A national purchasing body for public hospitals and offices runs motorised cleaning carts at night. It needs a six-axis robot arm with a gripper, mounted on the cart, to empty wastebaskets.

1. Supply 2,000 arms a year under open tender. This is a middle-priced machine: price counts, and so does service life.
2. Lift, carry, tip out and return a polyethylene basket. Its mouth is 387 x 279 mm with an outward lip of 14 mm, its depth 505 mm and its walls 2 mm. It weighs 1.15 kg and holds up to 1 kg of dry litter.
3. Payload is 5 kg, gripper included. Reach is 892 mm from the base axis to the wrist centre.
4. Speeds are 270°/s on the first three axes, 450°/s on the next two and 720°/s on the last.
5. The base axis turns through at least 300°.
6. The tool face follows ISO 9409-1-31.5-4-M5, so that other suppliers can bid for tools.
7. Four M10 bolts on a 160 mm square hold the arm to the cart. The base with its connectors fits within 220 x 320 mm. Arm and gripper weigh at most 40 kg.
8. The cart's control cabinet gives 200 V, 1.2 kVA, through a size 10B modular connector with 20 power and 36 signal poles. Air at 6 bar is available.
9. The arm, without gripper, meets IP67 and works at 5 to 40 °C.
10. Every joint holds when power fails, and the arm knows its position on restart.
11. No lines hang outside between base and forearm.
12. Wear parts are trade sizes with more than one supplier.
13. The maker is a light-metal foundry with a machine shop. It has no permanent moulds and cannot finish gear flanks after hardening.

**Design reasoning**

**What a basket asks of the wrist**

Basket and litter weigh 2.15 kg, or 21.1 N. Held upright by one end wall, their centre lies about 0.33 m ahead of the tool face and 0.41 m from J5. Tipped on its side, the basket pulls about 0.23 m off the J6 axis. Tipped up by about 30° instead, it acts on J5 with its full lever of 0.47 m. These levers load the wrist more than the weight suggests. The shoulder is sized by the 5 kg payload at full stretch.

**Finding 892 mm of reach**

The shoulder axis stands 75 mm ahead of the base axis and 330 mm up. The upper arm is 400 mm long. The forearm runs 410 mm forward from a 75 mm step, which is 417 mm straight. Together they give 75 + 400 + 417 = 892 mm. The tool face is 80 mm further on.

| Choice | Taken | Alternative and why it loses |
|---|---|---|
| Shoulder | 75 mm ahead of J1 | On the J1 axis, the same reach adds 5 x 9.81 x 0.075 = 3.7 N m to J2 |
| J1 motor | beside the axis, with gears | On the axis it blocks the harness, which must then hang outside |
| J2 ratio | 100 | At 50, a 500 W motor gives 1.59 x 50 x 0.8 = 64 N m; 112 are needed |
| J3 motor | in the upper arm, with a belt | On the J3 axis, motor and reducer take 90 + 38 mm; the elbow is 102 mm wide |
| Grip | pinch one wall | Clasping the basket from above needs jaws that open past 279 mm |
| Links | cast | Milled from solid, the upper arm would start as a 28 kg block |

**Six drives against their loads**

Link masses are estimates: upper arm 9 kg, elbow 3.7, forearm 4 and wrist 1.4, drives included. At J2, stretched level with 5 kg at the tool face:

9.81 x (5 x 0.90 + 9 x 0.18 + 3.7 x 0.42 + 4 x 0.65 + 1.4 x 0.83) = 112 N m.

| Axis | Motor and gearing | Needed, N m | Rated / peak, N m |
|---|---|---|---|
| J1 | 500 W, gears 52:28, reducer 50 | acceleration only | 72 / 127 |
| J2 | 500 W, reducer 100 | 112 | 125 / 200 |
| J3 | 300 W, belt 1:1, reducer 80 | 41 | 58 / 90 |
| J4 | 100 W, belt 40:26, reducer 50 | 11, basket farthest out | 17 / 40 |
| J5 | 100 W, belt 1:1, reducer 80 | 11, basket tipped up 30° | 15 / 29 |
| J6 | 60 W, reducer 50 | 4.9, basket on its side | 6.9 / 18 |

Stretched out, the arm has about 9.5 kg m² about J1. Peak torque brings it to 270°/s in roughly 0.35 s.

All reducers are strain wave units with crossed roller bearings. At J2, J3 and J5 the link sits in a fork. The reducer locates it, and a ball bearing on the other side floats on a hollow trunnion. The 6818 seat at J2 is 0.05 mm tight. Aluminium outgrows steel by 11 millionths per kelvin, so on 115 mm the fit lasts 40 K, to a housing at 60 °C. At the loose end of P7 only 0.009 mm is left, gone after 7 K. Retaining compound must then hold the ring, which has to be tested hot, or the seat must be made tighter.

The smallest output joint is J5, with eight M3 on a 24 mm circle. At 2.5 kN a screw and a friction of 0.15 they hold 8 x 2,500 x 0.15 x 0.012 = 36 N m, above the 29 N m peak.

Since gear flanks stay as hardened, each J1 gear's teeth are thinned by 0.06 mm to absorb growth and centre error. The price is some backlash.

**Sixteen lines through turning joints**

The harness rises through a tube in J1, rolls as a flat band round J2, passes the J3 trunnion and goes through a second tube in J4. At J1 it lies loose in a loop of about 540 mm, so ±170° becomes about ±315° per metre. At J4 the cables have only some 330 mm free, or ±576° per metre, and the earth lead has less. That stretch gets cable of a higher torsion class.

**Keeping wash water out**

Lip seals close the joints. The large J1 seal runs on a hardened steel ring, because a cast aluminium neck would wear. The seals at J2, J3 and J5 still run on bare aluminium trunnions, which would wear too: these need hard-anodised, ground tracks or steel sleeves. Covers lie on 1 mm nitrile squeezed to 0.8 mm. The thin bottom plate and the battery box lie on soft sponge, which they can squeeze without bowing.

| Pieces | Material | Process and what it asks |
|---|---|---|
| Seven links | aluminium A356 | sand cast, milled; 1.2° draft, mostly 5 mm walls, 2 mm stock or more on machined faces |
| Six covers | aluminium A380 | die cast; 2.5 mm walls, faced seats |
| Hubs, trunnions, J2 motor plate, J4 tube, wrist ring | aluminium 7075-T6 | turned, drilled |
| J1 tube and seal ring | steel C45 | turned; seal tracks induction hardened and ground |
| J1 gears | steel 16MnCr5 | hobbed, case-hardened; bores ground |
| J3 input shaft | steel 42CrMo4 | turned; keyways milled |
| Tool flange | stainless steel 303 | turned, drilled |
| Gripper plates, drum, fingers; shoulder cap | aluminium 6061-T6 | turned or milled |
| Other motor plates, connector plate, bracket | steel S235 | laser cut; pilots bored, bracket bent |
| Bottom plate, turret lid, rating plate | aluminium 5052-H32 | laser cut |
| J2 cable guide and liner | acetal | injection moulded |
| Gaskets, finger pads | nitrile; sponge at bottom and battery | die cut |
| Battery board | FR4 | etched, placed |

Motors, reducers, bearings, belts, seals, valves, connectors and the gripper's cylinder are bought.

**Holding a 2 mm plastic wall**

A fixed finger reaches over the rim and down inside the basket. A 32 mm piston presses a short finger against the wall from outside: 804 mm² x 0.6 MPa, less a tenth for seals, is 430 N. The jaw opens 23 mm, enough to pass the 14 mm lip.

The basket's centre lies 0.19 m beyond the wall, which makes 4.0 N m. Pads and fingers are 40 mm wide and the pads 40 mm high, so on its side they resist 430 x 0.020 = 8.6 N m. Upright, their upper edge lies 16 mm above the piston's axis, which gives 6.9 N m. Pads 20 mm wide would leave only 430 x 0.010 = 4.3 N m on its side. Notches let the fixed finger's screws and their key through. The wide jaw opens its full 23 mm in front of those screws, which puts the grip 10 mm further out than a narrow jaw would; this adds at most 21.1 x 0.010 = 0.2 N m at J4 and J5.

The basket also tries to turn between the pads. Holding 4.9 N m there by friction alone takes a coefficient of about 0.39, which wet polyethylene may not give. A bar on the fixed finger therefore reaches over the rim, 60 mm to each side. After about 2° the rim meets it 57 mm from the middle, with 4.9 / 0.057 = 86 N. Together with the weight across it, the two pads then hold 89 N, for which a friction of 89 / (2 x 430) = 0.10 is enough. The price is a finger milled from a blank 120 mm wide.

**Building and servicing it**

Bearings and seals go into the painted links on the bench. Onto the base come the J1 reducer and motor, the turret, the upper arm with its J2 reducer, the elbow, forearm and wrist. The harness is threaded plug by plug, with J1 clamped in mid-travel so that it twists equally both ways. Covers and gripper close the build.

Belts are tensioned by sliding their motor plates. J1, J2 and J6 are regreased through plugs and J3 through its end cap. The J4 belt encircles the harness, so changing it means drawing the harness too. Backup cells come out at the rear.

**Check against the needs**

Three changes called for in this text are not yet in the model that follows: a check valve for the gripper, a trade-size J1 seal and hard seal tracks on the trunnions. The valve holds up the gripper's release, since a basket could fall.

1. Volume: the processes suit 2,000 a year. Price: not costed, which must be done before the tender. Service life: not shown; the hours of reducers, bearings and belts must be worked out from the nightly cycle.
2. Basket: missed. The cylinder has no spring, so losing air loses the basket. A pilot-operated check valve in the hose, close to the closing port, must trap the air. Its mounting and its pilot line from the opening side have to be worked out, and how long it holds has to be tested. The grip has to be tested too, above all wet and on its side. The solenoid valve closes the jaw when unpowered, since a power cut would otherwise drop the basket as well.
3. Reach: met, 892 mm. Payload: to be tested. J2 has 13 N m in hand at the tool face, and heavy castings could use it up.
4. Speeds: to be tested. J5 and J6 need 6,000 rpm, for which their motors are ordered, and the controller lowers the acceleration at full stretch.
5. Base travel: met, 340°.
6. Tool face: met, with four M5 and a 5 mm dowel hole on a 31.5 mm circle, a 40 mm pilot and a 20 mm recess.
7. Bolts: met, four 11 mm holes on a 160 mm square. Base: to be checked; it measures 190 x 283 mm before the mating plug. Whether the plug's hood and cable fit the 37 mm left has to be checked; if not, the connector must move inward. Mass: met at a rated 29.9 kg; sand-cast walls may bring it to some 33 kg.
8. Connector and air: met, with 18 of 20 power poles and all 36 signal poles used, and a cylinder for 6 bar. Supply: to be tested. The motors are rated 1,560 W together, so they cannot all give full power at once. The controller caps their total draw at 1.2 kVA, at some cost in cycle time.
9. IP67 and temperature: to be tested, once the new J1 seal and the trunnions' hard seal tracks are in.
10. Position: met, with a battery-backed encoder on each axis. Holding: to be tested. Each motor has a spring brake, and the one at J2 must hold 112 / 100 = 1.1 N m.
11. Lines: met; only the gripper's own lines hang, from the forearm onward. Harness life wants a cycle test, since the lines twist hard at J1 and harder still at J4.
12. Trade sizes: missed in part. Bearings and belts comply; the 148 mm seal, the reducers and the motors' lengths are made to order. The turret's skirt and the base's neck must be redrawn for a trade-size J1 seal, which is wider, with a ring to suit. Will the buyer accept reducers and motors made to order, or must the links be redrawn around catalogue units?
13. Maker's limits: met for links and gears, with sand castings and unfinished flanks. The die-cast covers need permanent dies, so they are bought in from a die caster. The acetal guide and liner likewise come from a moulder.

design.py (build123d, millimetres) builds the pieces and their assembly, and ends with product, the parts list, where each made piece names the folder of its shop programs. Its other words: bodies: what moves as one, the first standing still; joins: how the copies of a body hold; joints: a tree, each at 0 in the pose drawn; after: joints that move first; couples: gears, screws, belts and cables; cables: drawn only; order: each copy with the way it comes from, and how far; show: about six seconds of the product at work; stands: false if it is held, hung or bolted down; mounted: what a wall, door or bench holds; yearly: how many are made in a year; spec: the ratings, loads, sizes and flows of such a product; drives: what moves each axis; tools: tool points with their payload. Part 1 of 5:

FILE: design.py
"""Six-axis long-arm table robot (5 kg, reach 892) with a pneumatic gripper that holds a wastebasket."""
import math
from dataclasses import dataclass, replace
from functools import cache
from itertools import accumulate

from build123d import *


# ---------------------------------------------------------------- axes
# Every link is drawn with X forward, Y along the pitch axes (+Y is the drive side) and Z up.
SHOULDER_X, SHOULDER_Z = 75, 330
UPPER_ARM, ELBOW_OFFSET, FOREARM, FLANGE = 400, 75, 410, 80
# J3 counts downward; J4 counts from the forearm lying with its sockets down, half a turn from the middle of its travel, where the controller has its zero.
# J3 counts against the upper arm, which meets the elbow's padded stop at 63 and -174; the controller's figure includes J2's swing.
POSE = {"J1": 49, "J2": -23.5, "J3": 33, "J4": 20, "J5": 75, "J6": -14}
TRAVEL = {"J1": (-170, 170), "J2": (-90, 140), "J3": (-173, 62), "J4": (-10, 370), "J5": (-120, 120), "J6": (-360, 360)}

BASE = Rot(0, 0, 180 - POSE["J1"])
TURRET = BASE * Rot(0, 0, POSE["J1"])
ARM = TURRET * Pos(SHOULDER_X, 0, SHOULDER_Z) * Rot(0, POSE["J2"], 0)
ELBOW = ARM * Pos(0, 0, UPPER_ARM) * Rot(0, POSE["J3"], 0)
FORE = ELBOW * Pos(0, 0, ELBOW_OFFSET) * Rot(POSE["J4"], 0, 0)
WRIST = FORE * Pos(FOREARM, 0, 0) * Rot(0, POSE["J5"], 0)
HAND = WRIST * Pos(FLANGE, 0, 0) * Rot(POSE["J6"], 0, 0)

WALL, DRAFT, STOCK = 5, 1.2, 2  # sand castings
FORK_RELIEF = 2  # the cast inside of a fork lies so far behind its machined pads, whose sloping edges lead the link in
COVER_WALL, COVER_DRAFT, COVER_STOCK = 2.5, 3, 0.8  # die castings
LEAD_IN = 0.5  # chamfer of a seat
PRESS, DOWEL_PRESS, SLIP = 0.01, 0.02, 0.02  # interference of a ring on a steel shaft and of dowels; play of a floating ring, and of a dowel's free end
DOWEL_SLOT = 1.5  # the hole that only clocks a piece is so much longer than wide, toward the pin or pilot that centres it
BIG_PRESS, SMALL_PRESS, BIG_SLIP = 0.05, 0.02, 0.05  # P7 seats and the big trunnion's play: in aluminium they last to 60 C
RING_PRESS = 0.1  # the J1 seal ring is shrunk on
PLAY, WIDE_PLAY = 0.04, 0.1  # what a pilot is smaller than its bore; the same above 80, and where a trunnion finds its own line
GASKET, GASKET_GAP = 1, 0.8  # free and squeezed
SPONGE, SPONGE_GAP = 1.5, 1  # the same of the closed-cell nitrile sponge under the thin bottom plate and the plastic battery box and lid
CLEARANCE = {3: 3.4, 4: 4.5, 5: 5.5, 6: 6.6, 8: 9, 10: 11}
PITCH = {3: 0.5, 4: 0.7, 5: 0.8, 6: 1, 8: 1.25, 12: 1.5, 20: 1.5}
CENTRE = ((0, 0),)


# ---------------------------------------------------------------- planes, patterns and features
def top(z, x=0, y=0):
    return Plane((x, y, z), (1, 0, 0), (0, 0, 1))


def under(z, x=0, y=0):
    return Plane((x, y, z), (1, 0, 0), (0, 0, -1))


def near(y, x=0, z=0):
    """Faces +Y; its second coordinate runs along -Z."""
    return Plane((x, y, z), (1, 0, 0), (0, 1, 0))


def far(y, x=0, z=0):
    """Faces -Y, at that distance from the middle; its coordinates are X and Z."""
    return Plane((x, -y, z), (1, 0, 0), (0, -1, 0))


def front(x, y=0, z=0):
    return Plane((x, y, z), (0, 1, 0), (1, 0, 0))


def rear(x, y=0, z=0):
    return Plane((x, y, z), (0, -1, 0), (-1, 0, 0))


def polar(radius, angle):
    return radius * math.cos(math.radians(angle)), radius * math.sin(math.radians(angle))


def ring(pcd, count, start=0):
    return tuple(polar(pcd / 2, start + 360 * k / count) for k in range(count))


def grid(w, h):
    return tuple((i * w / 2, j * h / 2) for i, j in ((1, 1), (-1, 1), (-1, -1), (1, -1)))


def flipped(points):
    return tuple((u, -v) for u, v in points)


def shifted(points, by):
    return tuple((u + by[0], v + by[1]) for u, v in points)


def wrap(*circles):
    """The outline of a band laid anticlockwise round circles (x, y, r)."""
    runs = []
    for (x0, y0, r0), (x1, y1, r1) in zip(circles, circles[1:] + circles[:1]):
        out = Vector(polar(1, math.degrees(math.atan2(y1 - y0, x1 - x0) - math.acos((r0 - r1) / math.hypot(x1 - x0, y1 - y0)))))
        runs.append((Vector(x0, y0) + out * r0, Vector(x1, y1) + out * r1))
    with BuildSketch() as sketch:
        with BuildLine():
            for (a, b), (c, _) in zip(runs, runs[1:] + runs[:1]):
                Line(a, b)
                TangentArc(b, c, tangent=b - a)
        make_face()
    return sketch.sketch


def polygon(*corners):
    """An outline through corners (x, y) or (x, y, radius), anticlockwise."""
    with BuildSketch() as sketch:
        Polygon(*[c[:2] for c in corners], align=None)
        for x, y, radius in (c for c in corners if len(c) == 3):
            fillet(sketch.vertices().sort_by_distance((x, y, 0))[0], radius)
    return sketch.sketch


def oblong(w, h, radius=0, at=CENTRE):
    with BuildSketch() as sketch, Locations(*at):
        RectangleRounded(w, h, radius) if radius else Rectangle(w, h)
    return sketch.sketch


def discs(d, at=CENTRE):
    with BuildSketch() as sketch, Locations(*at):
        Circle(d / 2)
    return sketch.sketch


def slots(at, d, length, angle=0):
    with BuildSketch() as sketch, Locations(*at):
        SlotOverall(length, d, angle)
    return sketch.sketch


def sector(start, end):
    """A wide fan about the origin, anticlockwise between two angles."""
    return polygon((0, 0), *[polar(90, start + (end - start) * k / 4) for k in range(5)])


def inset(outline, by):
    with BuildSketch() as sketch:
        add(outline)
        offset(amount=-by)
    return sketch.sketch


def pad(outline, plane, height, taper=0, mode=Mode.ADD):
    """Extrudes an outline from a plane into the part being built; a negative height goes behind the plane."""
    with BuildPart() as prism:
        extrude(outline.faces(), abs(height), dir=(0, 0, 1), taper=taper)
    add(plane.location * (prism.part if height > 0 else prism.part.mirror(Plane.XY)), mode=mode)


def cut(outline, plane, depth, taper=0):
    pad(outline, plane, -depth, taper, Mode.SUBTRACT)


def slab(outline, half, edge=0, draft=DRAFT):
    """A side outline (X, Z), drafted both ways from the parting at Y = 0, with rounded edges."""
    with BuildPart() as part:
        pad(outline, far(0), half, draft)
        if edge:
            fillet(part.faces().sort_by(Axis.Y)[0].edges(), edge)
        mirror(about=Plane.XZ)
    return part.part


def spin(profile, plane=Plane.XY, mode=Mode.ADD):
    """Revolves corners (diameter, height) about the plane's normal."""
    section = Plane(plane.origin, plane.x_dir, -plane.y_dir) * polygon(*[(d / 2, z) for d, z in profile])
    revolve(section.faces(), Axis(plane.origin, plane.z_dir), mode=mode)


def tube(outer, inner, z0, z1, plane=Plane.XY, mode=Mode.ADD):
    spin(((inner, z0), (outer, z0), (outer, z1), (inner, z1)), plane, mode)


def on_rim(outline, by, spots):
    """For each spot, the nearest point that lies so far inside the outline."""
    path = inset(outline, by).wire()
    return tuple(tuple(round(v, 1) for v in path.closest_points(Vector(spot))[0])[:2] for spot in spots)


def lugs(outline, at, d, length=12, spread=2):
    """Round-ended tongues that run from each point out through the outline."""
    with BuildSketch() as sketch:
        for spot in at:
            out = (outline.wire().closest_points(Vector(spot))[0] - Vector(spot)).normalized()
            add(wrap((*spot, d / 2), (spot[0] + length * out.X, spot[1] + length * out.Y, d / 2 + spread)))
    return sketch.sketch


@dataclass(frozen=True)
class Holes:
    """Drilled from a plane. tap: threaded depth, d being the thread; sink: counterbore (d, depth); cone: countersink diameter.

    reamed_to: the depth at which the reamer stops in a through hole, and leaves a shoulder."""
    plane: Plane
    at: tuple
    d: float
    depth: float
    tap: float = 0
    sink: tuple = (0, 0)
    cone: float = 0
    ream: bool = False
    blind: bool = False
    reamed_to: float = 0

    @property
    def drill(self):
        return round(self.d - PITCH[self.d], 2) if self.tap else round(self.d - 0.2 * self.ream, 1)

    def apply(self):
        full = self.tap or self.reamed_to or self.depth - (self.ream and self.blind)
        over = 0 if self.blind else 1
        wall = [(self.d, -full), (self.drill, -full), (self.drill, -self.depth - over)] if full < self.depth else [(self.d, -full - over)]
        mouth = [(self.cone, 0), (self.d, (self.d - self.cone) / 2)] if self.cone else [(self.d, 0)]
        if self.sink[0]:
            mouth = [(self.sink[0], -self.sink[1]), (self.d, -self.sink[1])]
        above = 2 * STOCK if self.sink[0] else 1
        with BuildPart() as tool:
            spin([(0, above), (mouth[0][0], above), *mouth, *wall, (0, -self.depth - over - 0.3 * self.drill * self.blind)][::-1])
        add([self.plane.location * Pos(*p) * tool.part for p in self.at], mode=Mode.SUBTRACT)


def tapped(plane, at, d, length, blind=True, **more):
    return Holes(plane, at, d, length + round(2.5 * PITCH[d], 1) * blind, tap=length, blind=blind, **more)


def clear(plane, at, d, depth, **more):
    return Holes(plane, at, CLEARANCE[d], depth, **more)


def zero_mark(plane):
    """One of two dimples that stand side by side when their joint is at zero."""
    return Holes(plane, CENTRE, 2, 0.3, blind=True)


def fork_pad(d, plane):
    """The cast pad on the inside of a fork; the plane is its finished face, and faces away from the gap."""
    spin(((0, -STOCK), (d - 14, -STOCK), (d, FORK_RELIEF), (0, FORK_RELIEF)), plane, Mode.SUBTRACT)


@dataclass(frozen=True)
class Seat:
    """A round pocket from start to depth below a plane. cored: the diameter that is open before; fit: H7, with a lead-in."""
    plane: Plane
    d: float
    depth: float
    start: float = 0
    cored: float = 0
    fit: bool = False

    def apply(self):
        mouth = self.d + 2 * LEAD_IN * self.fit
        edge = [(self.d, -self.start - LEAD_IN), (mouth, -self.start)] * self.fit
        spin([(0, -self.depth), (self.d, -self.depth), *edge, (mouth, STOCK - self.start), (0, STOCK - self.start)], self.plane, Mode.SUBTRACT)


@dataclass(frozen=True)
class Facing:
    """Everything above the plane is faced off, within w x h."""
    plane: Plane
    w: float
    h: float
    stock: float = STOCK

    def apply(self):
        pad(oblong(self.w, self.h), self.plane, self.stock + 1, mode=Mode.SUBTRACT)


@dataclass(frozen=True)
class Pocket:
    plane: Plane
    outline: Sketch
    depth: float

    def apply(self):
        cut(self.outline, self.plane.offset(STOCK), self.depth + STOCK)


@dataclass(frozen=True)
class DowelSlot:
    """Takes the free end of a dowel of diameter d at the plane's origin: a close fit across, and free along the angle."""
    plane: Plane
    d: float
    depth: float
    angle: float = 0

    @property
    def outline(self):
        return slots(CENTRE, self.d + SLIP, self.d + SLIP + DOWEL_SLOT, self.angle)

    def apply(self):
        cut(self.outline, self.plane, self.depth)
        cut(inset(self.outline, -LEAD_IN), self.plane, LEAD_IN, 45)


@dataclass(frozen=True)
class Spigot:
    """A round boss of diameter d that is left standing, cleared out to the diameter outer."""
    plane: Plane
    d: float
    outer: float
    depth: float

    def apply(self):
        spin(((self.d, -self.depth), (self.outer, -self.depth), (self.outer, 1), (self.d - 2 * LEAD_IN - 2, 1), (self.d, -LEAD_IN)), self.plane, Mode.SUBTRACT)


@dataclass(frozen=True)
class BackFace:
    """The far side of a wall, faced through its bore."""
    plane: Plane
    d: float
    bore: float
    depth: float
    width: float = 5

    def apply(self):
        cut(discs(self.d), self.plane.offset(-self.depth), self.width)


@dataclass(frozen=True)
class Groove:
    """An inside groove that starts so far below a plane."""
    plane: Plane
    d: float
    start: float
    width: float

    def apply(self):
        cut(discs(self.d), self.plane.offset(-self.start), self.width)


def machine(cuts):
    for feature in cuts.values():
        feature.apply()


@dataclass(frozen=True)
class Round:
    """A turned shape along Z from 0: steps (diameter, up to z), outside and inside, with broken edges."""
    outside: tuple
    inside: tuple = ()
    edge: float = 0.4

    @property
    def length(self):
        return self.outside[-1][1]

    def wall(self, way):
        """Corners (diameter, z) of the outside (1) or the inside (-1)."""
        steps = self.outside if way > 0 else self.inside or ((0, self.length),)
        corners = []
        for k, (d, z1) in enumerate(steps):
            z0, broken = steps[k - 1][1] if k else 0, d - 2 * way * self.edge
            proud = [d > 0 and (not 0 <= i < len(steps) or way * (d - steps[i][0]) > 2 * self.edge) for i in (k - 1, k + 1)]
            corners += [(broken, z0), (d, z0 + self.edge)] if proud[0] else [(d, z0)]
            corners += [(d, z1 - self.edge), (broken, z1)] if proud[1] else [(d, z1)]
        return corners

    def apply(self):
        spin(self.wall(1) + self.wall(-1)[::-1])


# ---------------------------------------------------------------- bought drives
# Flanges, pilots and outer diameters are trade sizes; lengths and output bolt circles are made to the robot maker's order
@dataclass(frozen=True)
class Plug:
    name: str
    w: float
    h: float


# the encoder plug is too wide for a power socket, and a power plug too thick for an encoder socket
POWER_PLUG, SMALL_PLUG, ENCODER_PLUG = Plug("Power plug", 11, 10), Plug("Small power plug", 9, 7), Plug("Encoder plug", 13, 4.5)
PLUG_L, SOCKET_DEPTH = 12, 5


@dataclass(frozen=True)
class Motor:
    """AC servo motor: flange face on z = 0, shaft up. seal: on the shaft, where it enters grease. leads: it has these instead of sockets."""
    watts: int
    square: float
    body: float
    flange: float
    pilot: float
    pcd: float
    screw: int
    shaft: float
    reach: float
    key: float
    key_length: float
    stator: float
    brake: float
    encoder: float
    grams: int
    seal: tuple = ()
    leads: bool = False

    @property
    def holes(self):
        return ring(self.pcd, 4, 45)

    @property
    def sockets(self):
        """The power plug and the encoder plug, each with the floor of its socket on +X."""
        tail, (plug, z) = -self.stator - self.brake, (POWER_PLUG, 6) if self.square > 40 else (SMALL_PLUG, 14)
        return [(plug, front(self.body / 2 - 0.5 - SOCKET_DEPTH, 0, tail + z)), (ENCODER_PLUG, front(self.body / 2 - 2.5 - SOCKET_DEPTH, 0, tail - 11.2))]


@dataclass(frozen=True)
class Reducer:
    """Strain wave unit with a crossed roller bearing: output face on z = 0, flange at the back. Bolt circles are (diameter, count, thread)."""
    kind: str
    ratio: int
    od: float
    flange: float
    body: float
    length: float
    bearing: float
    output: float
    gear: float
    fixing: tuple
    driving: tuple
    bore: float
    grams: tuple  # circular spline, roller ring, flexspline, wave generator
    pilot: float = 0  # raised on the output
    dowel: float = 0
    shaft: tuple = (0, 0)  # input shaft: diameter, length behind the back face
    hub: tuple = (0, 0, 0, 0)  # keyed input hub: bore, key, from z, to z
    turn: float = 0  # where the output bolt circle starts
    clock: float = 0  # where the flange's bolt circle starts

    @property
    def holes(self):
        return ring(*self.fixing[:2], self.clock)

    @property
    def taps(self):
        return ring(*self.driving[:2], self.turn)

    @property
    def pin_angle(self):
        return self.turn + 180 / self.driving[1]

    @property
    def pin(self):
        return (polar(self.driving[0] / 2, self.pin_angle),)


MOTOR_500 = Motor(500, 60, 60, 7, 50, 70, 5, 14, 20, 5, 14, 58, 24, 18, 1650, seal=(17, 25, 4))
MOTOR_300 = Motor(300, 60, 60, 7, 50, 70, 5, 10, 24, 3, 10, 48, 24, 18, 1300)
MOTOR_100 = Motor(100, 40, 38, 5, 30, 46, 3, 8, 18, 3, 6, 46, 22, 16, 620)
MOTOR_60 = Motor(60, 40, 38, 5, 30, 46, 3, 8, 11, 3, 6, 34, 22, 16, 500, seal=(11, 17, 4), leads=True)
MOTOR_PILOT, MOTOR_COLLAR, OUTPUT_PILOT = 2.5, 3, 3
KEY, KEY_SUNK, KEYWAY = 3, 0.6, 0.46  # DIN 6885: the pulleys' key; the depth of a key's groove in shaft and hub, in key widths
R1 = Reducer("hollow size 25", 50, 110, 12, 90, 48, 14, 78, 63.5, (100, 8, 5), (66, 8, 5), 29, (1040, 145, 550, 365), pilot=52, dowel=4, shaft=(42, 21))
R2 = Reducer("size 25", 100, 107, 10, 86, 46, 14, 58, 63.5, (96, 8, 5), (42, 8, 6), 20, (745, 295, 280, 180), dowel=4, hub=(14, 5, -50, -32.5))
R3 = Reducer("size 20", 80, 93, 10, 72, 38, 12, 46, 51, (82, 8, 5), (36, 6, 5), 26, (530, 200, 165, 85), dowel=3, hub=(9, 3, -38, -22))
R4 = Reducer("hollow size 17", 50, 80, 8, 62, 38, 10, 53, 43, (71, 8, 4), (44, 8, 4), 19, (440, 50, 210, 100), pilot=34, dowel=3, shaft=(25, 21))
R5 = Reducer("flat size 17", 80, 62, 7, 50, 24, 8, 38, 43, (56, 6, 3), (24, 8, 3), 0, (135, 40, 105, 50), pilot=16, dowel=3, shaft=(8, 8.5))
R6 = replace(R5, ratio=50, driving=(28, 8, 3), bore=11, pilot=0, shaft=(0, 0), hub=(8, 3, -25, -16.5), turn=157.5, clock=30)  # 11 N m nominal, 23 peak
TUBE_SCREWS = {R1: ring(37, 2, 90), R4: ring(27, 2, 90)}


@dataclass(frozen=True)
class Pulley:
    pitch: int
    teeth: int
    bore: float
    width: float
    belt: float
    flanged: bool = True

    @property
    def od(self):
        return round(self.pitch * (self.teeth / math.pi - 0.24), 1)

    @property
    def screws(self):
        """Where the tips of its two set screws bear: on the key, and on the shaft a quarter turn on."""
        return front(self.bore / 2 + KEY * (1 - KEY_SUNK), 0, self.width / 2), near(self.bore / 2, 0, self.width / 2)


PULLEY_J3, PULLEY_SMALL, PULLEY_J4 = Pulley(5, 24, 10, 13, 9), Pulley(3, 26, 8, 8.5, 6), Pulley(3, 40, 25, 8.5, 6, flanged=False)
PLAIN_J3, PLAIN_SMALL = replace(PULLEY_J3, flanged=False), replace(PULLEY_SMALL, flanged=False)  # a slack belt slips on from the side
PULLEY_SCREW = 3
BIG_BEARING, SMALL_BEARING, SHAFT_BEARING, PULLEY_BEARING = (90, 115, 13), (30, 42, 7), (12, 21, 5), (10, 22, 6)  # 6818, 6806, 6801, 6900
J1_SEAL, BIG_SEAL, SMALL_SEAL, TUBE_SEAL, SHAFT_SEAL = (148, 164, 8), (90, 115, 9), (35, 42, 4), (28, 35, 4), (12, 16, 3)
END_PLAY = 0.5  # each reducer locates its joint; the bearing opposite floats on its trunnion
BIG_SEAT, SMALL_SEAT = BIG_SEAL[2] + END_PLAY + BIG_BEARING[2], SMALL_SEAL[2] + END_PLAY + SMALL_BEARING[2]
BIG_TRUNNION_D, BIG_TRUNNION_SCREWS, SMALL_TRUNNION_SCREWS = 106, ring(98, 6), ring(45, 4, 45)
GREASE_PLUG, EYE_SHANK = 5, 15  # thread and length of a plug; shank of an M8 eyebolt to JIS B 1168

# ---------------------------------------------------------------- base
FOOT, FOOT_H, FOOT_BOLTS, FLOOR = 190, 13, grid(160, 160), 7
BASE_D, BASE_H, NECK_D, NECK_H = 181, 159, 144, 168
HAUNCH_X, HAUNCH_W, HAUNCH_H = -68, 178, 100
BOX_X, BOX_W, BOX_H = -153, 102, 136
GUSSET, BOX_BLEND = polygon((-74, HAUNCH_H - 1), (74, HAUNCH_H - 1), (55, BOX_H + 6), (-55, BOX_H + 6)), 13
STOP_PIN, STOP_AT, STOP_DEPTH = (10, 50), ((64, 0),), 31
GREASE_Z, GREASE_WAY = 124, 53  # inlet and outlet of the gear case
GREASE_PORTS = [Plane(Rot(0, 0, angle) * front(87.8, 0, GREASE_Z).location) for angle in (250, 320)]
J1_Z, J1_CENTRES, GEAR_CASE_Z, GEAR_ROOF_Z = 194, 50, 111, 135
J1_PLATE_SCREWS, J1_PLATE_DOWELS = ((44, 0), (0, 44), (-85, 0), (0, -44)), ((-42, 37), (-42, -37))
HATCH = wrap((0, 0, 69), (-J1_CENTRES, 0, 60))
HATCH_SCREWS = on_rim(HATCH, 5, ((70, 0), (20, 62), (-58, 52), (-110, 0), (-58, -52), (20, -62)))
PANEL, PANEL_SIZE, PANEL_WINDOW = rear(BOX_X, 0, 70), (94, 116), (72, 94)
PANEL_SCREWS = grid(83, 105) + ring(83, 2)
TAG_X, TAG_Z, TAG_SIZE, TAG_SCREWS = -108, 82, (60, 24), ((25, -7), (-25, 7))
TAG = near(BOX_W / 2 - (TAG_Z + STOCK) * math.tan(math.radians(DRAFT)), TAG_X, TAG_Z).rotated((DRAFT, 0, 0))
EYEBOLTS = (-104, 37), (-124, -37)
EARTH_BOSS = rear(-135, -26, 29)
BASE_CUTS = {
    "foot": Facing(under(0, -32), 260, FOOT + 4),
    "hatch": Pocket(under(0), inset(HATCH, -0.5), 5.5),
    "hatch screws": tapped(under(5.5), HATCH_SCREWS, 4, FOOT_H - 5.5, False),
    "gear case": Pocket(under(GEAR_CASE_Z - STOCK), wrap((0, 0, 53), (-J1_CENTRES, 0, 43.5)), STOCK),
    "motor plate screws": tapped(under(GEAR_CASE_Z), J1_PLATE_SCREWS, 5, 13),
    "motor plate dowels": Holes(under(GEAR_CASE_Z), J1_PLATE_DOWELS, 4 - DOWEL_PRESS, 10, ream=True, blind=True),
    "motor screw reliefs": Holes(under(GEAR_CASE_Z, -J1_CENTRES), MOTOR_500.holes[1:3], 7, 2, blind=True),
    "top": Facing(top(NECK_H), 160, 160),
    "neck": Spigot(top(NECK_H), NECK_D + RING_PRESS, 190, NECK_H - BASE_H),
    "well": Seat(top(NECK_H), NECK_D - 5, NECK_H - BASE_H, cored=100),
    "reducer seat": Seat(top(BASE_H), R1.od, BASE_H - J1_Z + R1.length, cored=70, fit=True),
    "reducer screws": tapped(top(J1_Z - R1.length), R1.holes, 5, 9.5),
    "stop": Holes(top(BASE_H), STOP_AT, STOP_PIN[0] - DOWEL_PRESS, STOP_DEPTH + 1, ream=True, blind=True),
    "eyebolts": tapped(top(BOX_H), EYEBOLTS, 8, EYE_SHANK + 4, sink=(18, 1.5)),
    "bolts": clear(under(0), FOOT_BOLTS, 10, FOOT_H),
    "bolt seats": clear(top(FOOT_H), FOOT_BOLTS, 10, 1.5, sink=(20, 1.5)),
    "earth": tapped(top(HAUNCH_H), ((-55, 78.5),), 5, 10),
    "grease inlet": Holes(GREASE_PORTS[0], CENTRE, GREASE_PLUG, GREASE_WAY, tap=8, blind=True),
    "grease outlet": Holes(GREASE_PORTS[1], CENTRE, GREASE_PLUG, GREASE_WAY, tap=8, blind=True),
    "zero mark": zero_mark(far(87.3, 0, BASE_H - 4)),
    "panel": Facing(PANEL, BOX_W + 4, 150, 5),
    "window": Pocket(PANEL, oblong(*PANEL_WINDOW, 8), 11),
    "panel screws": tapped(PANEL, PANEL_SCREWS, 4, 7.5),
    "inner earth": tapped(EARTH_BOSS, CENTRE, 4, 10, sink=(10, 1.5)),
    "tag screws": tapped(TAG, TAG_SCREWS, 3, 6, False),
}


def rounded_block(outline, x, height, edge):
    with BuildPart() as part:
        pad(outline, top(-STOCK, x), height + STOCK, DRAFT)
        fillet(part.faces().sort_by(Axis.Z)[-1].edges(), edge)
    return part.part


@cache
def base_body():
    with BuildPart() as blend:
        pad(discs(BASE_D + 2 * BOX_BLEND), top(BOX_H - 3), BOX_BLEND + 5, 45)
        pad(oblong(60, BOX_W - 9), top(BOX_H - 3, -BASE_D / 2), BOX_BLEND + 5, 10, Mode.INTERSECT)
    with BuildPart() as gusset:
        pad(GUSSET, front(HAUNCH_X), 30)
        pad(oblong(-2 * HAUNCH_X - 14, FOOT), top(HAUNCH_H - 1), BASE_H - HAUNCH_H, DRAFT, Mode.INTERSECT)
    with BuildPart() as part:
        pad(oblong(FOOT, FOOT, 12), top(-STOCK), FOOT_H + STOCK, DRAFT)
        pad(discs(BASE_D), top(-STOCK), BASE_H + 2 * STOCK, DRAFT)
        add(rounded_block(oblong(-HAUNCH_X, HAUNCH_W, 10), HAUNCH_X / 2, HAUNCH_H, 3))
        add(rounded_block(oblong(5 - BOX_X, BOX_W, 7), (BOX_X - 5) / 2, BOX_H, 3))
        add([blend.part, gusset.part])
        spin(((133, BASE_H), (J1_SEAL[0] + 4, BASE_H), (J1_SEAL[0] + 3.4, NECK_H + STOCK), (134, NECK_H + STOCK)))
    return part.part


@cache
def base_room():
    with BuildPart() as part:
        pad(discs(BASE_D - 2 * WALL - 1), top(FLOOR), BASE_H - FLOOR - 6, DRAFT)
        fillet(part.edges().sort_by(Axis.Z)[-1], 4)
        pad(oblong(-HAUNCH_X - 2 * WALL, HAUNCH_W - 2 * WALL, 6), top(FLOOR, HAUNCH_X / 2), HAUNCH_H - FLOOR - 6, DRAFT)
        pad(oblong(-BOX_X - 16, BOX_W - 2 * WALL - 1, 10), top(FLOOR, BOX_X / 2), BOX_H - FLOOR - 6, DRAFT)
        # bosses for the reducer, the eyebolts and the earth screws, ribs for stop pin and grease ways, the wall of the gear case, the rim of the hatch
        cut(discs(122), top(BASE_H), BASE_H - 131, 3)
        cut(oblong(50, 26), top(BASE_H, 70), STOP_DEPTH + 8, 3)
        for port in GREASE_PORTS:
            cut(oblong(GREASE_WAY, 15, 0, ((68, 0),)), Plane((0, 0, BASE_H), port.z_dir, (0, 0, 1)), BASE_H - GREASE_Z + 6, 3)
        cut(oblong(24, 28, 8, [(x, math.copysign(41, y)) for x, y in EYEBOLTS]), top(BOX_H), 28, 3)
        pad(oblong(18, 12, 2), top(FLOOR, EARTH_BOSS.origin.X + 8.5, EARTH_BOSS.origin.Y), 28, DRAFT, Mode.SUBTRACT)
        cut(oblong(18, 18, 5, shifted(BASE_CUTS["earth"].at, (-3, 3))), top(HAUNCH_H), 16, 3)
        cut(wrap((0, 0, 52), (-J1_CENTRES, 0, 43)), top(BASE_H), BASE_H - GEAR_CASE_Z + STOCK, DRAFT)
        pad(inset(HATCH, -3), top(FLOOR), FOOT_H - FLOOR, 10, Mode.SUBTRACT)
        pad(wrap((0, 0, 38), (-J1_CENTRES, 0, 28)), top(GEAR_CASE_Z - 3), GEAR_ROOF_Z - GEAR_CASE_Z + 3, DRAFT)
        seat = J1_Z - R1.length + STOCK
        spin(((0, 130), (71, 130), (70, seat), (R1.od - 5, seat), (R1.od - 4, BASE_H + STOCK), (0, BASE_H + STOCK)))
        pad(inset(HATCH, 9.5), top(-STOCK), FOOT_H + 3, DRAFT)
    return part.part


def make_base():
    with BuildPart() as part:
        add(base_body())
        add(base_room(), mode=Mode.SUBTRACT)
        machine(BASE_CUTS)
    return part.part


# ---------------------------------------------------------------- turret
SKIRT_Z, SKIRT_D, SKIRT_STOCK, DECK_Z, DECK_D, TURRET_FLOOR = 160, 176, 3, 238, 156, 8
CHEEK_R, CHEEK_IN, CHEEK_OUT, CHEEK_SEAT, CHEEK_WEB = 66, 56, 90, 86, 64
CHEEK = wrap((SHOULDER_X, SHOULDER_Z, CHEEK_R), (-55, 235, 14), (-45, 200, 22), (49, 192, 14))
CHEEK_POCKET = wrap((SHOULDER_X, SHOULDER_Z, CHEEK_R - 8), (-54, 234, 7), (-52, 211, 7), (59, 211, 7))
CHEEK_SCREWS = on_rim(CHEEK, 5.5, ((139, 314), (126, 372), (75, 396), (20, 367), (-13, 319), (-47, 272), (-69, 216), (-24, 176), (42, 176), (76, 209), (107, 258)))
CHEEK_CAST, RAMP_X, RAMP_ANGLE = CHEEK_IN + FORK_RELIEF, 60, 48
RAMP = Plane(Location((RAMP_X, 0, DECK_Z + STOCK), (0, RAMP_ANGLE, 0)))
RAMP_FOOT = RAMP.from_local_coords((75, 0, 0))
SHOULDER_GAP = polygon((-100, DECK_Z + STOCK), (RAMP_X, DECK_Z + STOCK, 10), (RAMP_FOOT.X, RAMP_FOOT.Z), (165, RAMP_FOOT.Z), (165, 420), (-100, 420))
REAR_BUFFER = (16, 28)  # the upper arm meets the pair at -91 degrees
FRONT_BUFFER, FRONT_BUFFERS, BUFFER_SEAT = (20, 8), ((17, 34), (17, -34)), 3.2  # the upper arm meets them at 141 degrees
EYE_Y, EYE_LUG_Z = 70, 405  # the eye on the far cheek stands on a lug
EYE_LUG = polygon((SHOULDER_X - 22, EYE_LUG_Z - 17), (SHOULDER_X + 22, EYE_LUG_Z - 17), (SHOULDER_X + 13, EYE_LUG_Z + 2, 4), (SHOULDER_X - 13, EYE_LUG_Z + 2, 4))
LOOP_Y, GUIDE_WALL, CHEEK_LEAN = 73, 2, 34  # the harness loop of J2 stands on this plane, the floor of its guide and its liner
LINER = Plane(far(LOOP_Y - GUIDE_WALL, SHOULDER_X, SHOULDER_Z).location * Rot(0, 0, -CHEEK_LEAN))  # its second coordinate runs up the cheek
LOOP_CLAMP, LINER_SCREWS = (-38, -126), ((34, -58), (-26, -62))
CAP_D, CAP_T, CAP_Y, CAP_SCREWS, HUB_SCREWS = 90, 4, 87, ring(76, 4, 12), ring(76, 8, 34.5)
J2_Y, HUB_D, HUB_Y, SHOULDER_PAD = 55, 64, 76, 108
LID_D, LID_HOLE, LID_Z, LID_SCREWS = 100, 80, 244, ring(90, 8, 22.5)  # the lid's seat stands above the deck and sheds liquid
TURRET_EARTH = polar(33, 157.5)
STOP_LUG, STOP_LUG_T = polygon((-82, NECK_H + 2), (-56, NECK_H + 2), (-52, J1_Z - 1), (-82, J1_Z - 1)), 10  # meets the base's pin at 171 degrees
J2_NEAR, J2_FAR = near(0, SHOULDER_X, SHOULDER_Z), far(0, SHOULDER_X, SHOULDER_Z)
TURRET_CUTS = {
    "cover seat": Facing(far(CHEEK_SEAT, 36, 278), 220, 246, 3),
    "trunnion face": Seat(J2_FAR.offset(CHEEK_WEB + STOCK), BIG_TRUNNION_D + 1, STOCK, cored=85),
    "trunnion bore": Seat(J2_FAR.offset(CHEEK_WEB), BIG_SEAL[0], CHEEK_WEB - CHEEK_IN + STOCK + 1, cored=85, fit=True),
    "far pad": BackFace(J2_FAR.offset(CHEEK_WEB), SHOULDER_PAD, BIG_SEAL[0], CHEEK_WEB - CHEEK_IN),
    "trunnion screws": tapped(J2_FAR.offset(CHEEK_WEB), BIG_TRUNNION_SCREWS, 4, CHEEK_WEB - CHEEK_IN, False),
    "cover screws": tapped(far(CHEEK_SEAT), CHEEK_SCREWS, 3, 8.5),
    "liner screws": tapped(LINER, (LOOP_CLAMP, *LINER_SCREWS), 3, 9, sink=(15, 0)),
    "hub recess": Seat(J2_NEAR.offset(CHEEK_OUT), CAP_D + 1, CHEEK_OUT - HUB_Y, cored=58),
    "hub bore": Seat(J2_NEAR.offset(HUB_Y), HUB_D, HUB_Y - CHEEK_IN + STOCK + 1, cored=58, fit=True),
    "near pad": BackFace(J2_NEAR.offset(HUB_Y), SHOULDER_PAD, HUB_D, HUB_Y - CHEEK_IN),
    "hub screws": tapped(J2_NEAR.offset(HUB_Y), HUB_SCREWS, 5, 12),
    "skirt": Facing(under(SKIRT_Z), 182, 182, SKIRT_STOCK),
    "seal bore": Seat(under(SKIRT_Z), J1_SEAL[1], J1_SEAL[2], cored=156, fit=True),
    "output face": Seat(under(J1_Z - STOCK), 96, STOCK, cored=46),
    "pilot": Seat(under(J1_Z), R1.pilot, TURRET_FLOOR + 3, cored=46, fit=True),
    "screw seat": BackFace(under(J1_Z), 78, R1.pilot, TURRET_FLOOR),
    "output screws": clear(under(J1_Z), R1.taps, 5, TURRET_FLOOR + STOCK),
    "dowel": Holes(under(J1_Z), flipped(R1.pin), R1.dowel - DOWEL_PRESS, TURRET_FLOOR + STOCK, ream=True),
    "earth": tapped(under(J1_Z), flipped((TURRET_EARTH,)), 4, TURRET_FLOOR + STOCK, False),
    "lid seat": Seat(top(LID_Z + STOCK), LID_D + 3, STOCK, cored=LID_HOLE - 2),
    "lid screws": tapped(top(LID_Z), LID_SCREWS, 4, 8.5),
    "buffer": tapped(top(DECK_Z + STOCK), ((-49, 38), (-49, -38)), 4, 9, False, sink=(17, 1)),
    "front buffers": tapped(RAMP, FRONT_BUFFERS, 4, BUFFER_SEAT + 7.5, sink=(FRONT_BUFFER[0] + 1, BUFFER_SEAT)),
    "eyebolt": tapped(top(SHOULDER_Z + CHEEK_R - 1), ((SHOULDER_X, EYE_Y),), 8, EYE_SHANK + 4, sink=(18, 1.5)),
    "far eyebolt": tapped(top(EYE_LUG_Z), ((SHOULDER_X, -EYE_Y),), 8, EYE_SHANK + 3, False, sink=(18, 1.5)),
    "J1 zero mark": zero_mark(far(87.4, 0, SKIRT_Z + 4)),
    "J2 zero mark": zero_mark(front(SHOULDER_X + CHEEK_R - 1.2, -CHEEK_CAST - 3, SHOULDER_Z)),
}


@cache
def shoulder_gap():
    with BuildPart() as part:
        add(slab(SHOULDER_GAP, CHEEK_CAST))
        for side in (J2_NEAR, J2_FAR):
            fork_pad(SHOULDER_PAD, side.offset(CHEEK_IN))
        pad(discs(LID_D + 2), top(DECK_Z), LID_Z + STOCK - DECK_Z, 5, Mode.SUBTRACT)
    return part.part


@cache
def turret_body():
    with BuildPart() as part:
        spin(((0, SKIRT_Z - SKIRT_STOCK), (160, SKIRT_Z - SKIRT_STOCK), (SKIRT_D + 0.5, SKIRT_Z - STOCK), (DECK_D - 2, DECK_Z + 8), (0, DECK_Z + 8)))
        add(slab(CHEEK, CHEEK_OUT, 7) & Pos(0, 200, 200) * Box(400, 400, 500, mode=Mode.PRIVATE))
        pad(CHEEK, far(0), CHEEK_SEAT + STOCK, DRAFT)
        pad(EYE_LUG, far(0), EYE_Y + 11, DRAFT)
        add(shoulder_gap(), mode=Mode.SUBTRACT)
        spin(((0, CHEEK_IN - STOCK), (HUB_D - 6, CHEEK_IN - STOCK), (HUB_D - 4, HUB_Y + STOCK), (CAP_D - 5, HUB_Y + STOCK), (CAP_D - 3, CHEEK_OUT), (0, CHEEK_OUT)), J2_NEAR, Mode.SUBTRACT)
    return part.part


@cache
def turret_room():
    floor, roof, boss = J1_Z + TURRET_FLOOR + STOCK, DECK_Z - 7, LOOP_Y - GUIDE_WALL - CHEEK_CAST
    with BuildPart() as part:
        cut_depth = CHEEK_SEAT + STOCK - CHEEK_CAST - WALL
        pad(CHEEK_POCKET, far(CHEEK_SEAT + STOCK), -cut_depth, DRAFT)
        cut(lugs(CHEEK, CHEEK_SCREWS, 8), far(CHEEK_SEAT + STOCK), cut_depth)
        pad(discs(122), J2_FAR.offset(CHEEK_IN), CHEEK_WEB - CHEEK_IN + STOCK, 5, Mode.SUBTRACT)
        pad(discs(BIG_SEAL[0] - 4), J2_FAR.offset(CHEEK_IN - STOCK), CHEEK_WEB - CHEEK_IN + 2 * STOCK, DRAFT)
        pad(discs(12, TURRET_CUTS["liner screws"].at), LINER.offset(-boss), boss + STOCK, 3, Mode.SUBTRACT)
        pad(wrap((108, 286, 8), (21, 341, 8), (-54, 234, 8), (-51, 213, 8), (61, 213, 8)), far(-CHEEK_CAST - WALL), CHEEK_CAST + 2 * WALL - CHEEK_OUT, DRAFT)
        pad(discs(102), J2_NEAR.offset(CHEEK_IN), CHEEK_OUT, mode=Mode.SUBTRACT)
        add(slab(polygon((-60, floor, 5), (63, floor, 5), (69, floor + 13, 5), (58, roof, 5), (-62, roof, 5)), CHEEK_IN + 14, 3))
        spin(((0, floor), (146, floor), (138, roof - 10), (0, roof - 10)))
        pad(discs(138) & sector(135, 225), top(roof - 10), 10, 7)
        cut(discs(26, FRONT_BUFFERS), RAMP, 17, 20)
        spin(((0, SKIRT_Z - SKIRT_STOCK), (160, SKIRT_Z - SKIRT_STOCK), (159, 172), (156, J1_Z - 6), (148, J1_Z - STOCK), (47, J1_Z - STOCK),
              (47, floor + 1), (LID_HOLE, floor + 1), (LID_HOLE, LID_Z + 6), (0, LID_Z + 6)))
        add(slab(STOP_LUG, STOP_LUG_T / 2), mode=Mode.SUBTRACT)
    return part.part


def make_turret():
    with BuildPart() as part:
        add(turret_body())
        add(turret_room(), mode=Mode.SUBTRACT)
        machine(TURRET_CUTS)
    return part.part


# ---------------------------------------------------------------- upper arm
ARM_R0, ARM_R1, ARM_HALF, ARM_BOSS, ARM_SEAT = 66, 53, 52, 54, 77
CROTCH_Z, ARM_FORK, FORK_WEB = 266, 53, 61
FLARE_FOOT = ((-5, 118), (60, 152))  # on the slim lower end: where the facets meet, and where the front one runs out
FORK_CAST, FORK_PADS, ARM_BOSS_D, ARM_EARTH = ARM_FORK + FORK_RELIEF, (80, 60), 128, (26, 290)
ARM_SIDE = wrap((0, 0, ARM_R0), (0, UPPER_ARM, ARM_R1))
COVER_FOOT = ((-58, 177), (8, 177), (58, 196))  # the lower edge of the side covers
ARM_COVER = wrap((0, UPPER_ARM, ARM_R1 - 1.8), (-48.2, 187.5, 10), (5, 197.5, 20), (47.6, 203.5, 10))
ARM_COVER_SCREWS = on_rim(ARM_COVER, 6, ((0, 460), (-55, 404), (-58, 299), (-58, 178), (9, 175), (60, 199), (58, 299), (55, 404)))
PAD_ENDS, PAD_Y = ((-30, 96), (32, 96)), 55
J2_PLATE_T, J3_MOTOR_Z, J3_PLATE_SCREWS = 7, 227.5, grid(78, 24)
J3_PLATE_OUTLINE = wrap((38, 14, 7), (25, 26, 8), (-25, 26, 8), (-38, 14, 7), (-38, -14, 7), (-25, -26, 8), (25, -26, 8), (38, -14, 7))
J3_HUB_D, J3_HUB_SCREWS = 48, ring(62, 6, 30)
J2_WEB, J2_OPENING = J2_Y - R2.length - J2_PLATE_T, 84
ARM_CUTS = {
    "near cover seat": Facing(near(ARM_SEAT, 0, 312), 126, 290),
    "pad": Facing(near(PAD_Y, 0, PAD_ENDS[0][1]), 90, 26),
    "pad holes": tapped(near(PAD_Y), flipped(PAD_ENDS), 4, 4),
    "reducer bore": Seat(near(ARM_HALF), R2.od, ARM_HALF - J2_WEB, cored=J2_OPENING - 6, fit=True),
    "web opening": Seat(near(J2_WEB), J2_OPENING, 12),
    "reducer screws": tapped(near(J2_WEB), R2.holes, 5, 11, False),
    "hub face": Seat(near(FORK_WEB + STOCK, 0, UPPER_ARM), 76, STOCK),
    "hub bore": Seat(near(FORK_WEB, 0, UPPER_ARM), J3_HUB_D, FORK_WEB - ARM_FORK + STOCK + 1, cored=28, fit=True),
    "near fork pad": BackFace(near(FORK_WEB, 0, UPPER_ARM), FORK_PADS[0] - 5, J3_HUB_D, FORK_WEB - ARM_FORK),
    "hub screws": tapped(near(FORK_WEB, 0, UPPER_ARM), J3_HUB_SCREWS, 5, FORK_WEB - ARM_FORK, False),
    "motor seat": Pocket(near(FORK_WEB + STOCK, 0, J3_MOTOR_Z), inset(J3_PLATE_OUTLINE, -1.5), STOCK),
    "motor plate screws": tapped(near(FORK_WEB, 0, J3_MOTOR_Z), J3_PLATE_SCREWS, 4, FORK_WEB - ARM_FORK, False),
    "gate flat": Pocket(near(38, 0, -ARM_R0 - 9.2), oblong(44, 20, 9.5), 50),  # where the gate is milled off
    "near cover screws": tapped(near(ARM_SEAT), flipped(ARM_COVER_SCREWS), 4, 8.5),
    "far cover seat": Facing(far(ARM_SEAT, 0, 312), 126, 290),
    "boss": Facing(far(ARM_BOSS), ARM_BOSS_D + 4, ARM_BOSS_D + 4),
    "bearing bore": Seat(far(ARM_BOSS), BIG_BEARING[1] - BIG_PRESS, BIG_SEAT, cored=107, fit=True),
    "trunnion face": Seat(far(FORK_WEB + STOCK, 0, UPPER_ARM), 76, STOCK),
    "trunnion bore": Seat(far(FORK_WEB, 0, UPPER_ARM), SMALL_SEAL[0], FORK_WEB - ARM_FORK + STOCK + 1, cored=28, fit=True),
    "far fork pad": BackFace(far(FORK_WEB, 0, UPPER_ARM), FORK_PADS[1] - 5, SMALL_SEAL[0], FORK_WEB - ARM_FORK),
    "trunnion screws": tapped(far(FORK_WEB, 0, UPPER_ARM), SMALL_TRUNNION_SCREWS, 4, FORK_WEB - ARM_FORK, False),
    "clips": tapped(far(FORK_WEB), ((-17, 285), (-17, 335)), 4, FORK_WEB - FORK_CAST, False, sink=(14, 0)),
    "earth": tapped(far(FORK_WEB), (ARM_EARTH,), 4, FORK_WEB - FORK_CAST, False, sink=(14, 0)),
    "far cover screws": tapped(far(ARM_SEAT), ARM_COVER_SCREWS, 4, 8.5),
    "J2 zero mark": zero_mark(front(ARM_BOSS_D / 2, 4 - ARM_BOSS)),
    "J3 zero mark": zero_mark(top(UPPER_ARM + ARM_R1 - 1.2, 0, -FORK_CAST - 3)),
}
ARM_GAP = polygon((-85, CROTCH_Z - 10), (-40, CROTCH_Z), (40, CROTCH_Z), (85, CROTCH_Z - 10), (85, 480), (-85, 480))


def flare(side, half, inward):
    """The wide upper end of the arm, which rises from the slim lower end in three facets a side."""
    tip, run_out = (Vector(x, -ARM_HALF, z) for x, z in FLARE_FOOT)
    corners = [Vector(x, -ARM_SEAT, z) for x, z in COVER_FOOT] + [run_out]
    with BuildPart() as part:
        pad(side, far(0), half, DRAFT)
        for a, b in zip(corners, corners[1:]):
            split(bisect_by=Plane(a, z_dir=(b - a).cross(tip - a)).offset(inward), keep=Keep.TOP)
        split(bisect_by=top(tip.Z - 22), keep=Keep.TOP)
        mirror(about=Plane.XZ)
    return part.part

@cache
def arm_gap():
    with BuildPart() as part:
        add(slab(ARM_GAP, FORK_CAST))
        for side, d in zip((near, far), FORK_PADS):
            fork_pad(d, side(ARM_FORK, 0, UPPER_ARM))
    return part.part


@cache
def arm_body():
    with BuildPart() as part:
        add(slab(ARM_SIDE, ARM_HALF, 7))
        add(flare(ARM_SIDE, ARM_SEAT + STOCK, 0))
        pad(discs(ARM_BOSS_D), far(ARM_HALF - 8), ARM_BOSS - ARM_HALF + STOCK + 8, DRAFT)
        pad(wrap(*[(x, -z, 10) for x, z in PAD_ENDS]), near(ARM_HALF - 1), PAD_Y - ARM_HALF + STOCK + 1, 8)
        add(arm_gap(), mode=Mode.SUBTRACT)
    return part.part


@cache
def arm_room():
    side, rim, shoulder = inset(ARM_SIDE, WALL), ARM_SEAT + STOCK, ARM_BOSS - BIG_SEAT - 3
    with BuildPart() as pocket:
        pad(inset(ARM_COVER, 6), far(rim), FORK_CAST + WALL - rim, DRAFT)
        pad(discs(96), far(ARM_FORK, 0, UPPER_ARM), FORK_WEB - ARM_FORK + STOCK, 5, Mode.SUBTRACT)
        pad(discs(31), far(ARM_FORK - STOCK, 0, UPPER_ARM), FORK_WEB - ARM_FORK + 2 * STOCK, DRAFT)
    with BuildPart() as bosses:
        pad(lugs(ARM_COVER, ARM_COVER_SCREWS, 9, 3, 0), far(rim + 1), ARM_FORK - rim)
    with BuildPart() as part:
        add(slab(side, ARM_HALF - WALL, 4))
        add(flare(side, ARM_SEAT - 7, WALL))
        split(bisect_by=top(CROTCH_Z - 7), keep=Keep.BOTTOM)
        add([pocket.part, pocket.part.mirror(Plane.XZ)])
        add([bosses.part, bosses.part.mirror(Plane.XZ)], mode=Mode.SUBTRACT)
        # ledges for the J3 motor plate, bosses for the harness clips and the earth screw, barrels for the J2 reducer and bearing
        pad(oblong(30, 60, 3, ((47.5, -6), (-47.5, -6))), near(ARM_FORK, 0, J3_MOTOR_Z), FORK_WEB - ARM_FORK + STOCK, DRAFT, Mode.SUBTRACT)
        pad(discs(11, (*ARM_CUTS["clips"].at, ARM_EARTH)), far(ARM_FORK), FORK_WEB - ARM_FORK + 1.5, 3, Mode.SUBTRACT)
        pad(discs(124), near(J2_WEB - 11), ARM_SEAT, mode=Mode.SUBTRACT)
        pad(discs(ARM_BOSS_D), far(shoulder), ARM_SEAT, mode=Mode.SUBTRACT)
        spin(((0, -ARM_BOSS - STOCK), (BIG_BEARING[1] - 7, -ARM_BOSS - STOCK), (BIG_BEARING[1] - 6, 1 - shoulder), (J2_OPENING - 3, 1 - shoulder),
              (J2_OPENING - 4, J2_WEB + STOCK), (R2.od - 4, J2_WEB + STOCK), (R2.od - 6, ARM_HALF), (0, ARM_HALF)), near(0))
    return part.part


def make_upper_arm():
    with BuildPart() as part:
        add(arm_body())
        add(arm_room(), mode=Mode.SUBTRACT)
        machine(ARM_CUTS)
    return part.part


# ---------------------------------------------------------------- elbow housing
ELBOW_HALF, ELBOW_R, ELBOW_FRONT, ELBOW_TOP, ELBOW_CHIN = 51, 52, 86, 124, 28
SEAM_AT, SEAM_ANGLE, SEAM_LENGTH = (-20, 0, 65), 43, 170
SEAM = Plane(Location(SEAM_AT, (0, -SEAM_ANGLE, 0)))
SEAM_SCREWS = tuple((u, side * (ELBOW_HALF - 5.5)) for u in (-76, -4, 76) for side in (1, -1))
J3_Y, J4_X, J4_WEB = 52, 88, 9
J3_SCREW, J3_SCREW_SUNK = (56, 38), 4  # sunk so far that its head passes inside the upper arm's cheek
# the padded stop of J3: an ISO 7379 shoulder screw that is sunk in a boss, in a urethane sleeve that stands 5 proud of its head
STOP_BOSS, STOP_SHOULDER, STOP_THREAD, STOP_SUNK, STOP_PAD = 2, (10, 20), 13, 4, 26
J3_STOP = far(ELBOW_HALF + STOP_BOSS, *polar(75.3, 34.3))
KEEL_OUT = Vector(0, 0, -1).rotate(Axis.Y, 22.3)  # the way that the flat underside faces
KEEL = Plane(KEEL_OUT * ELBOW_R, KEEL_OUT.rotate(Axis.Y, 90), KEEL_OUT - (0, math.tan(math.radians(DRAFT)), 0))
SADDLE, SADDLE_SCREWS = KEEL.shift_origin(KEEL.from_local_coords((44.5, -8, 0))), ((10, 0), (-10, 0))
SEAL_WASHER = (8.6, 4.9, 1)  # the saddle's screws come from outside through clearance holes, so each has a bonded seal under its head
J4_SEAT = J4_X - R4.length
J4_AXIS = front(0, 0, ELBOW_OFFSET)
ELBOW_EARTH = Plane(SEAM.location * Pos(30, 40, -6))
ELBOW_CUTS = {
    "reducer bore": Seat(near(ELBOW_HALF), R3.od, ELBOW_HALF - J3_Y + R3.length, fit=True),
    "cap bore": Seat(near(J3_Y - R3.length), 20, 10, fit=True),
    "reducer screws": tapped(near(J3_Y - R3.length), R3.holes, 5, 9, False),
    "side screw": tapped(near(ELBOW_HALF, *J3_SCREW), CENTRE, 6, J3_SCREW_SUNK + 12, sink=(12, J3_SCREW_SUNK)),
    "stop": tapped(J3_STOP, CENTRE, 8, STOP_SUNK + STOP_THREAD + 2, sink=(STOP_SHOULDER[0], STOP_SUNK)),
    "bearing bore": Seat(far(ELBOW_HALF), SMALL_BEARING[1] - SMALL_PRESS, SMALL_SEAT, fit=True),
    "cable way": Seat(far(ELBOW_HALF), 38, 16, start=SMALL_SEAT),
    "front": Facing(J4_AXIS.offset(ELBOW_FRONT), 110, 104, 3),
    "J4 bore": Seat(J4_AXIS.offset(ELBOW_FRONT), R4.od, ELBOW_FRONT - J4_SEAT, cored=56, fit=True),
    "J4 web": Seat(J4_AXIS.offset(J4_SEAT), 62, J4_WEB + 2, cored=56),
    "J4 screws": tapped(J4_AXIS.offset(J4_SEAT), R4.holes, 4, J4_WEB + 1, False),
    "cover seat": Facing(SEAM, SEAM_LENGTH + 24, 110, 4),
    "cover screws": tapped(SEAM, SEAM_SCREWS, 4, 8.5),
    "saddle screws": clear(SADDLE, SADDLE_SCREWS, 4, WALL),
    "earth": tapped(ELBOW_EARTH, CENTRE, 4, 8.5, sink=(10, 0)),
    "J3 zero mark": zero_mark(far(ELBOW_HALF, 0, ARM_R1 + 3)),
    "J4 zero mark": zero_mark(top(ELBOW_TOP, ELBOW_FRONT - 4)),
}


def on_seam(along, above):
    spot = SEAM.from_local_coords((along, 0, above))
    return spot.X, spot.Z


@cache
def elbow_side():
    return wrap((0, 0, ELBOW_R), (62, ELBOW_CHIN + 5, 4), (62, ELBOW_TOP - 10, 4), (*on_seam(SEAM_LENGTH / 2 - 1, 0.2), 3), (*on_seam(1 - SEAM_LENGTH / 2, 0.2), 3), (-75, -19, 6))


@cache
def elbow_body():
    nose = ((0, ELBOW_CHIN - 0.5), (34, ELBOW_CHIN + 0.5), (ELBOW_HALF, 45), (ELBOW_HALF, ELBOW_TOP - 3), (ELBOW_HALF - 3, ELBOW_TOP - 1), (0, ELBOW_TOP))
    with BuildPart() as part:
        pad(polygon(*nose, *[(-y, z) for y, z in nose[-2:0:-1]]), front(42), ELBOW_FRONT - 36)
        for way in (1, -1):
            split(bisect_by=Plane((ELBOW_FRONT + STOCK + 1, 0, 0), z_dir=(*polar(1, way * DRAFT), 0)), keep=Keep.BOTTOM)
        add(slab(elbow_side(), ELBOW_HALF))
        pad(discs(STOP_PAD - 2), J3_STOP.offset(-25), 25, 3)
        cut(discs(R3.od - 4), near(ELBOW_HALF), ELBOW_CUTS["reducer bore"].depth - STOCK, 2)
    return part.part


@cache
def elbow_room():
    web = J4_SEAT - J4_WEB
    with BuildPart() as part:
        mouth = polygon(on_seam(-77, -5), on_seam(78, -5), on_seam(78, 8), on_seam(-77, 8))
        add(slab(inset(elbow_side(), WALL) + mouth - polygon((web, 26), (70, 26), (70, 130), (web, 130)), ELBOW_HALF - WALL))
        pad(discs(2 * ELBOW_R - 1), near(J3_Y - R3.length - 9), ELBOW_HALF, mode=Mode.SUBTRACT)
        cut(discs(56), far(ELBOW_HALF), 14, 5)
        cut(oblong(11, 16, 5, [(u, v + math.copysign(3, v)) for u, v in SEAM_SCREWS[2:4]]), SEAM.offset(9), 23)
        cut(oblong(26, 16, 5, [(u + math.copysign(8, u), v + math.copysign(3, v)) for u, v in SEAM_SCREWS[:2] + SEAM_SCREWS[4:]]), SEAM.offset(9), 23)
        cut(oblong(12, 18, 5, ((0, 3),)), ELBOW_EARTH.offset(STOCK), 16)
        spin(((0, web - 3), (58, web - 3), (58, J4_SEAT + STOCK), (R4.od - 4, J4_SEAT + STOCK), (R4.od - 4, ELBOW_FRONT + 5), (0, ELBOW_FRONT + 5)), J4_AXIS)
    return part.part


def make_elbow_housing():
    with BuildPart() as part:
        add(elbow_body())
        add(elbow_room(), mode=Mode.SUBTRACT)
        machine(ELBOW_CUTS)
    return part.part


# ---------------------------------------------------------------- forearm extension
SPLICE_X, FORE_H, FORE_CROWN, CROWN_R = 176, 46.5, 65, 119
SEAM_X, SEAM_LINE = (J4_X + SPLICE_X) / 2, (1, 0.3)  # the fine line round the extension: its place, width and depth
SPLICE_SCREWS, SPLICE_DOWELS, SPLICE_WALL, J4_WALL = grid(24, 62), ((45.5, 0), (-45.5, 0)), 11, 7
FORE_X, SPLICE_LAND = SPLICE_X + GASKET_GAP, 79  # the forearm is bolted onto a raised land, with the gasket round it
EXTENSION_CUTS = {
    "rear": Facing(rear(J4_X), 136, 100, 3.5),
    "pilot": Seat(rear(J4_X), R4.pilot, J4_WALL + 3, cored=28, fit=True),
    "output screws": clear(rear(J4_X), R4.taps, 4, J4_WALL + STOCK),
    "dowel": Holes(rear(J4_X), tuple((-u, v) for u, v in R4.pin), R4.dowel - DOWEL_PRESS, J4_WALL + STOCK, ream=True),
    "front": Facing(front(FORE_X), 136, 100, 2.7),
    "land": Spigot(front(FORE_X), SPLICE_LAND, 150, GASKET_GAP),
    "bore": Seat(front(FORE_X), 54, SPLICE_WALL + 2, cored=48),
    "screw seat": Seat(front(J4_X + J4_WALL + STOCK), 53, STOCK, cored=28),
    "splice screws": tapped(front(FORE_X), SPLICE_SCREWS, 6, SPLICE_WALL + GASKET_GAP, False),
    "splice dowels": Holes(front(SPLICE_X), SPLICE_DOWELS, 5 - DOWEL_PRESS, 7, ream=True, blind=True),
    "zero mark": zero_mark(under(-FORE_H, J4_X + 4)),  # meets the elbow's only once, in the middle of the travel
}


def crowned(less):
    """The forearm's section (Y, Z), so much smaller all round: drafted top and bottom, crowned sides."""
    high, drop = FORE_H - less, 80 * math.tan(math.radians(DRAFT))
    with BuildSketch() as sketch:
        add(polygon((0, -high), (80, drop - high), (80, high - drop), (0, high), (-80, high - drop), (-80, drop - high)))
        for way in (1, -1):
            with Locations((way * (FORE_CROWN - CROWN_R), 0)):
                Circle(CROWN_R - less, mode=Mode.INTERSECT)
        fillet([v for v in sketch.vertices() if abs(v.X) > 1 and abs(v.Y) > 1], 2 + less)
    return sketch.sketch


@cache
def extension_body():
    with BuildPart() as part:
        pad(crowned(0), front(J4_X - 5), SPLICE_X - J4_X + 10)
        add(slab(oblong(SPLICE_X - J4_X + 7, 120, 0, (((J4_X + SPLICE_X) / 2, 0),)), 70), mode=Mode.INTERSECT)
        cut(discs(150) - crowned(SEAM_LINE[1]), front(SEAM_X + SEAM_LINE[0] / 2), SEAM_LINE[0])
    return part.part


@cache
def extension_room():
    start = J4_X + J4_WALL + STOCK
    with BuildPart() as part:
        pad(crowned(WALL), front(start), SPLICE_X - SPLICE_WALL - start)
        fillet(part.faces().filter_by(Axis.X).edges(), 3)
        spin(((0, J4_X - 5), (30, J4_X - 5), (30, start + 5), (50, start + 5), (50, SPLICE_X + 5), (0, SPLICE_X + 5)), front(0))
    return part.part


def make_forearm_extension():
    with BuildPart() as part:
        add(extension_body())
        add(extension_room(), mode=Mode.SUBTRACT)
        machine(EXTENSION_CUTS)
    return part.part


# ---------------------------------------------------------------- forearm
NOSE_R, FORE_SEAT, FORE_FORK, FORE_WEB, SLOT_X = 42, 52, 36, 44, 340
WAIST_X, WAIST_R = 300, 600  # where and how gently the forearm starts to taper
J5_Y, J5_MOTOR_X, J5_SHELF, J5_PLATE_SCREWS, BULKHEAD = 27, 290, 41, grid(56, 42), 9
VALVE_X, VALVE_SCREWS = 226, ((19, 14), (-19, -14))
AIR_PORTS, GLAND_AT, SOCKET_AT = tuple((208 + 8 * k, 24 + 11 * (k % 2)) for k in range(5)), ((255, 25),), ((301, 5),)
SHELF_T, FORE_SADDLE = 7, near(J5_SHELF, 198).rotated((0, 90, 0))  # the harness is clamped on the J4 axis, on posts behind the shelf
BELLY = under(1.5 - FORE_H)
LEAD_PAD = far(FORE_WEB + STOCK)  # carries the coupler and the clamp of the J6 leads, and the earth screw
COUPLER_X, COUPLER_SCREWS, LEAD_CLAMP, FORE_EARTH = 340, ring(40, 2, 90), (372, 0), (337, -29)
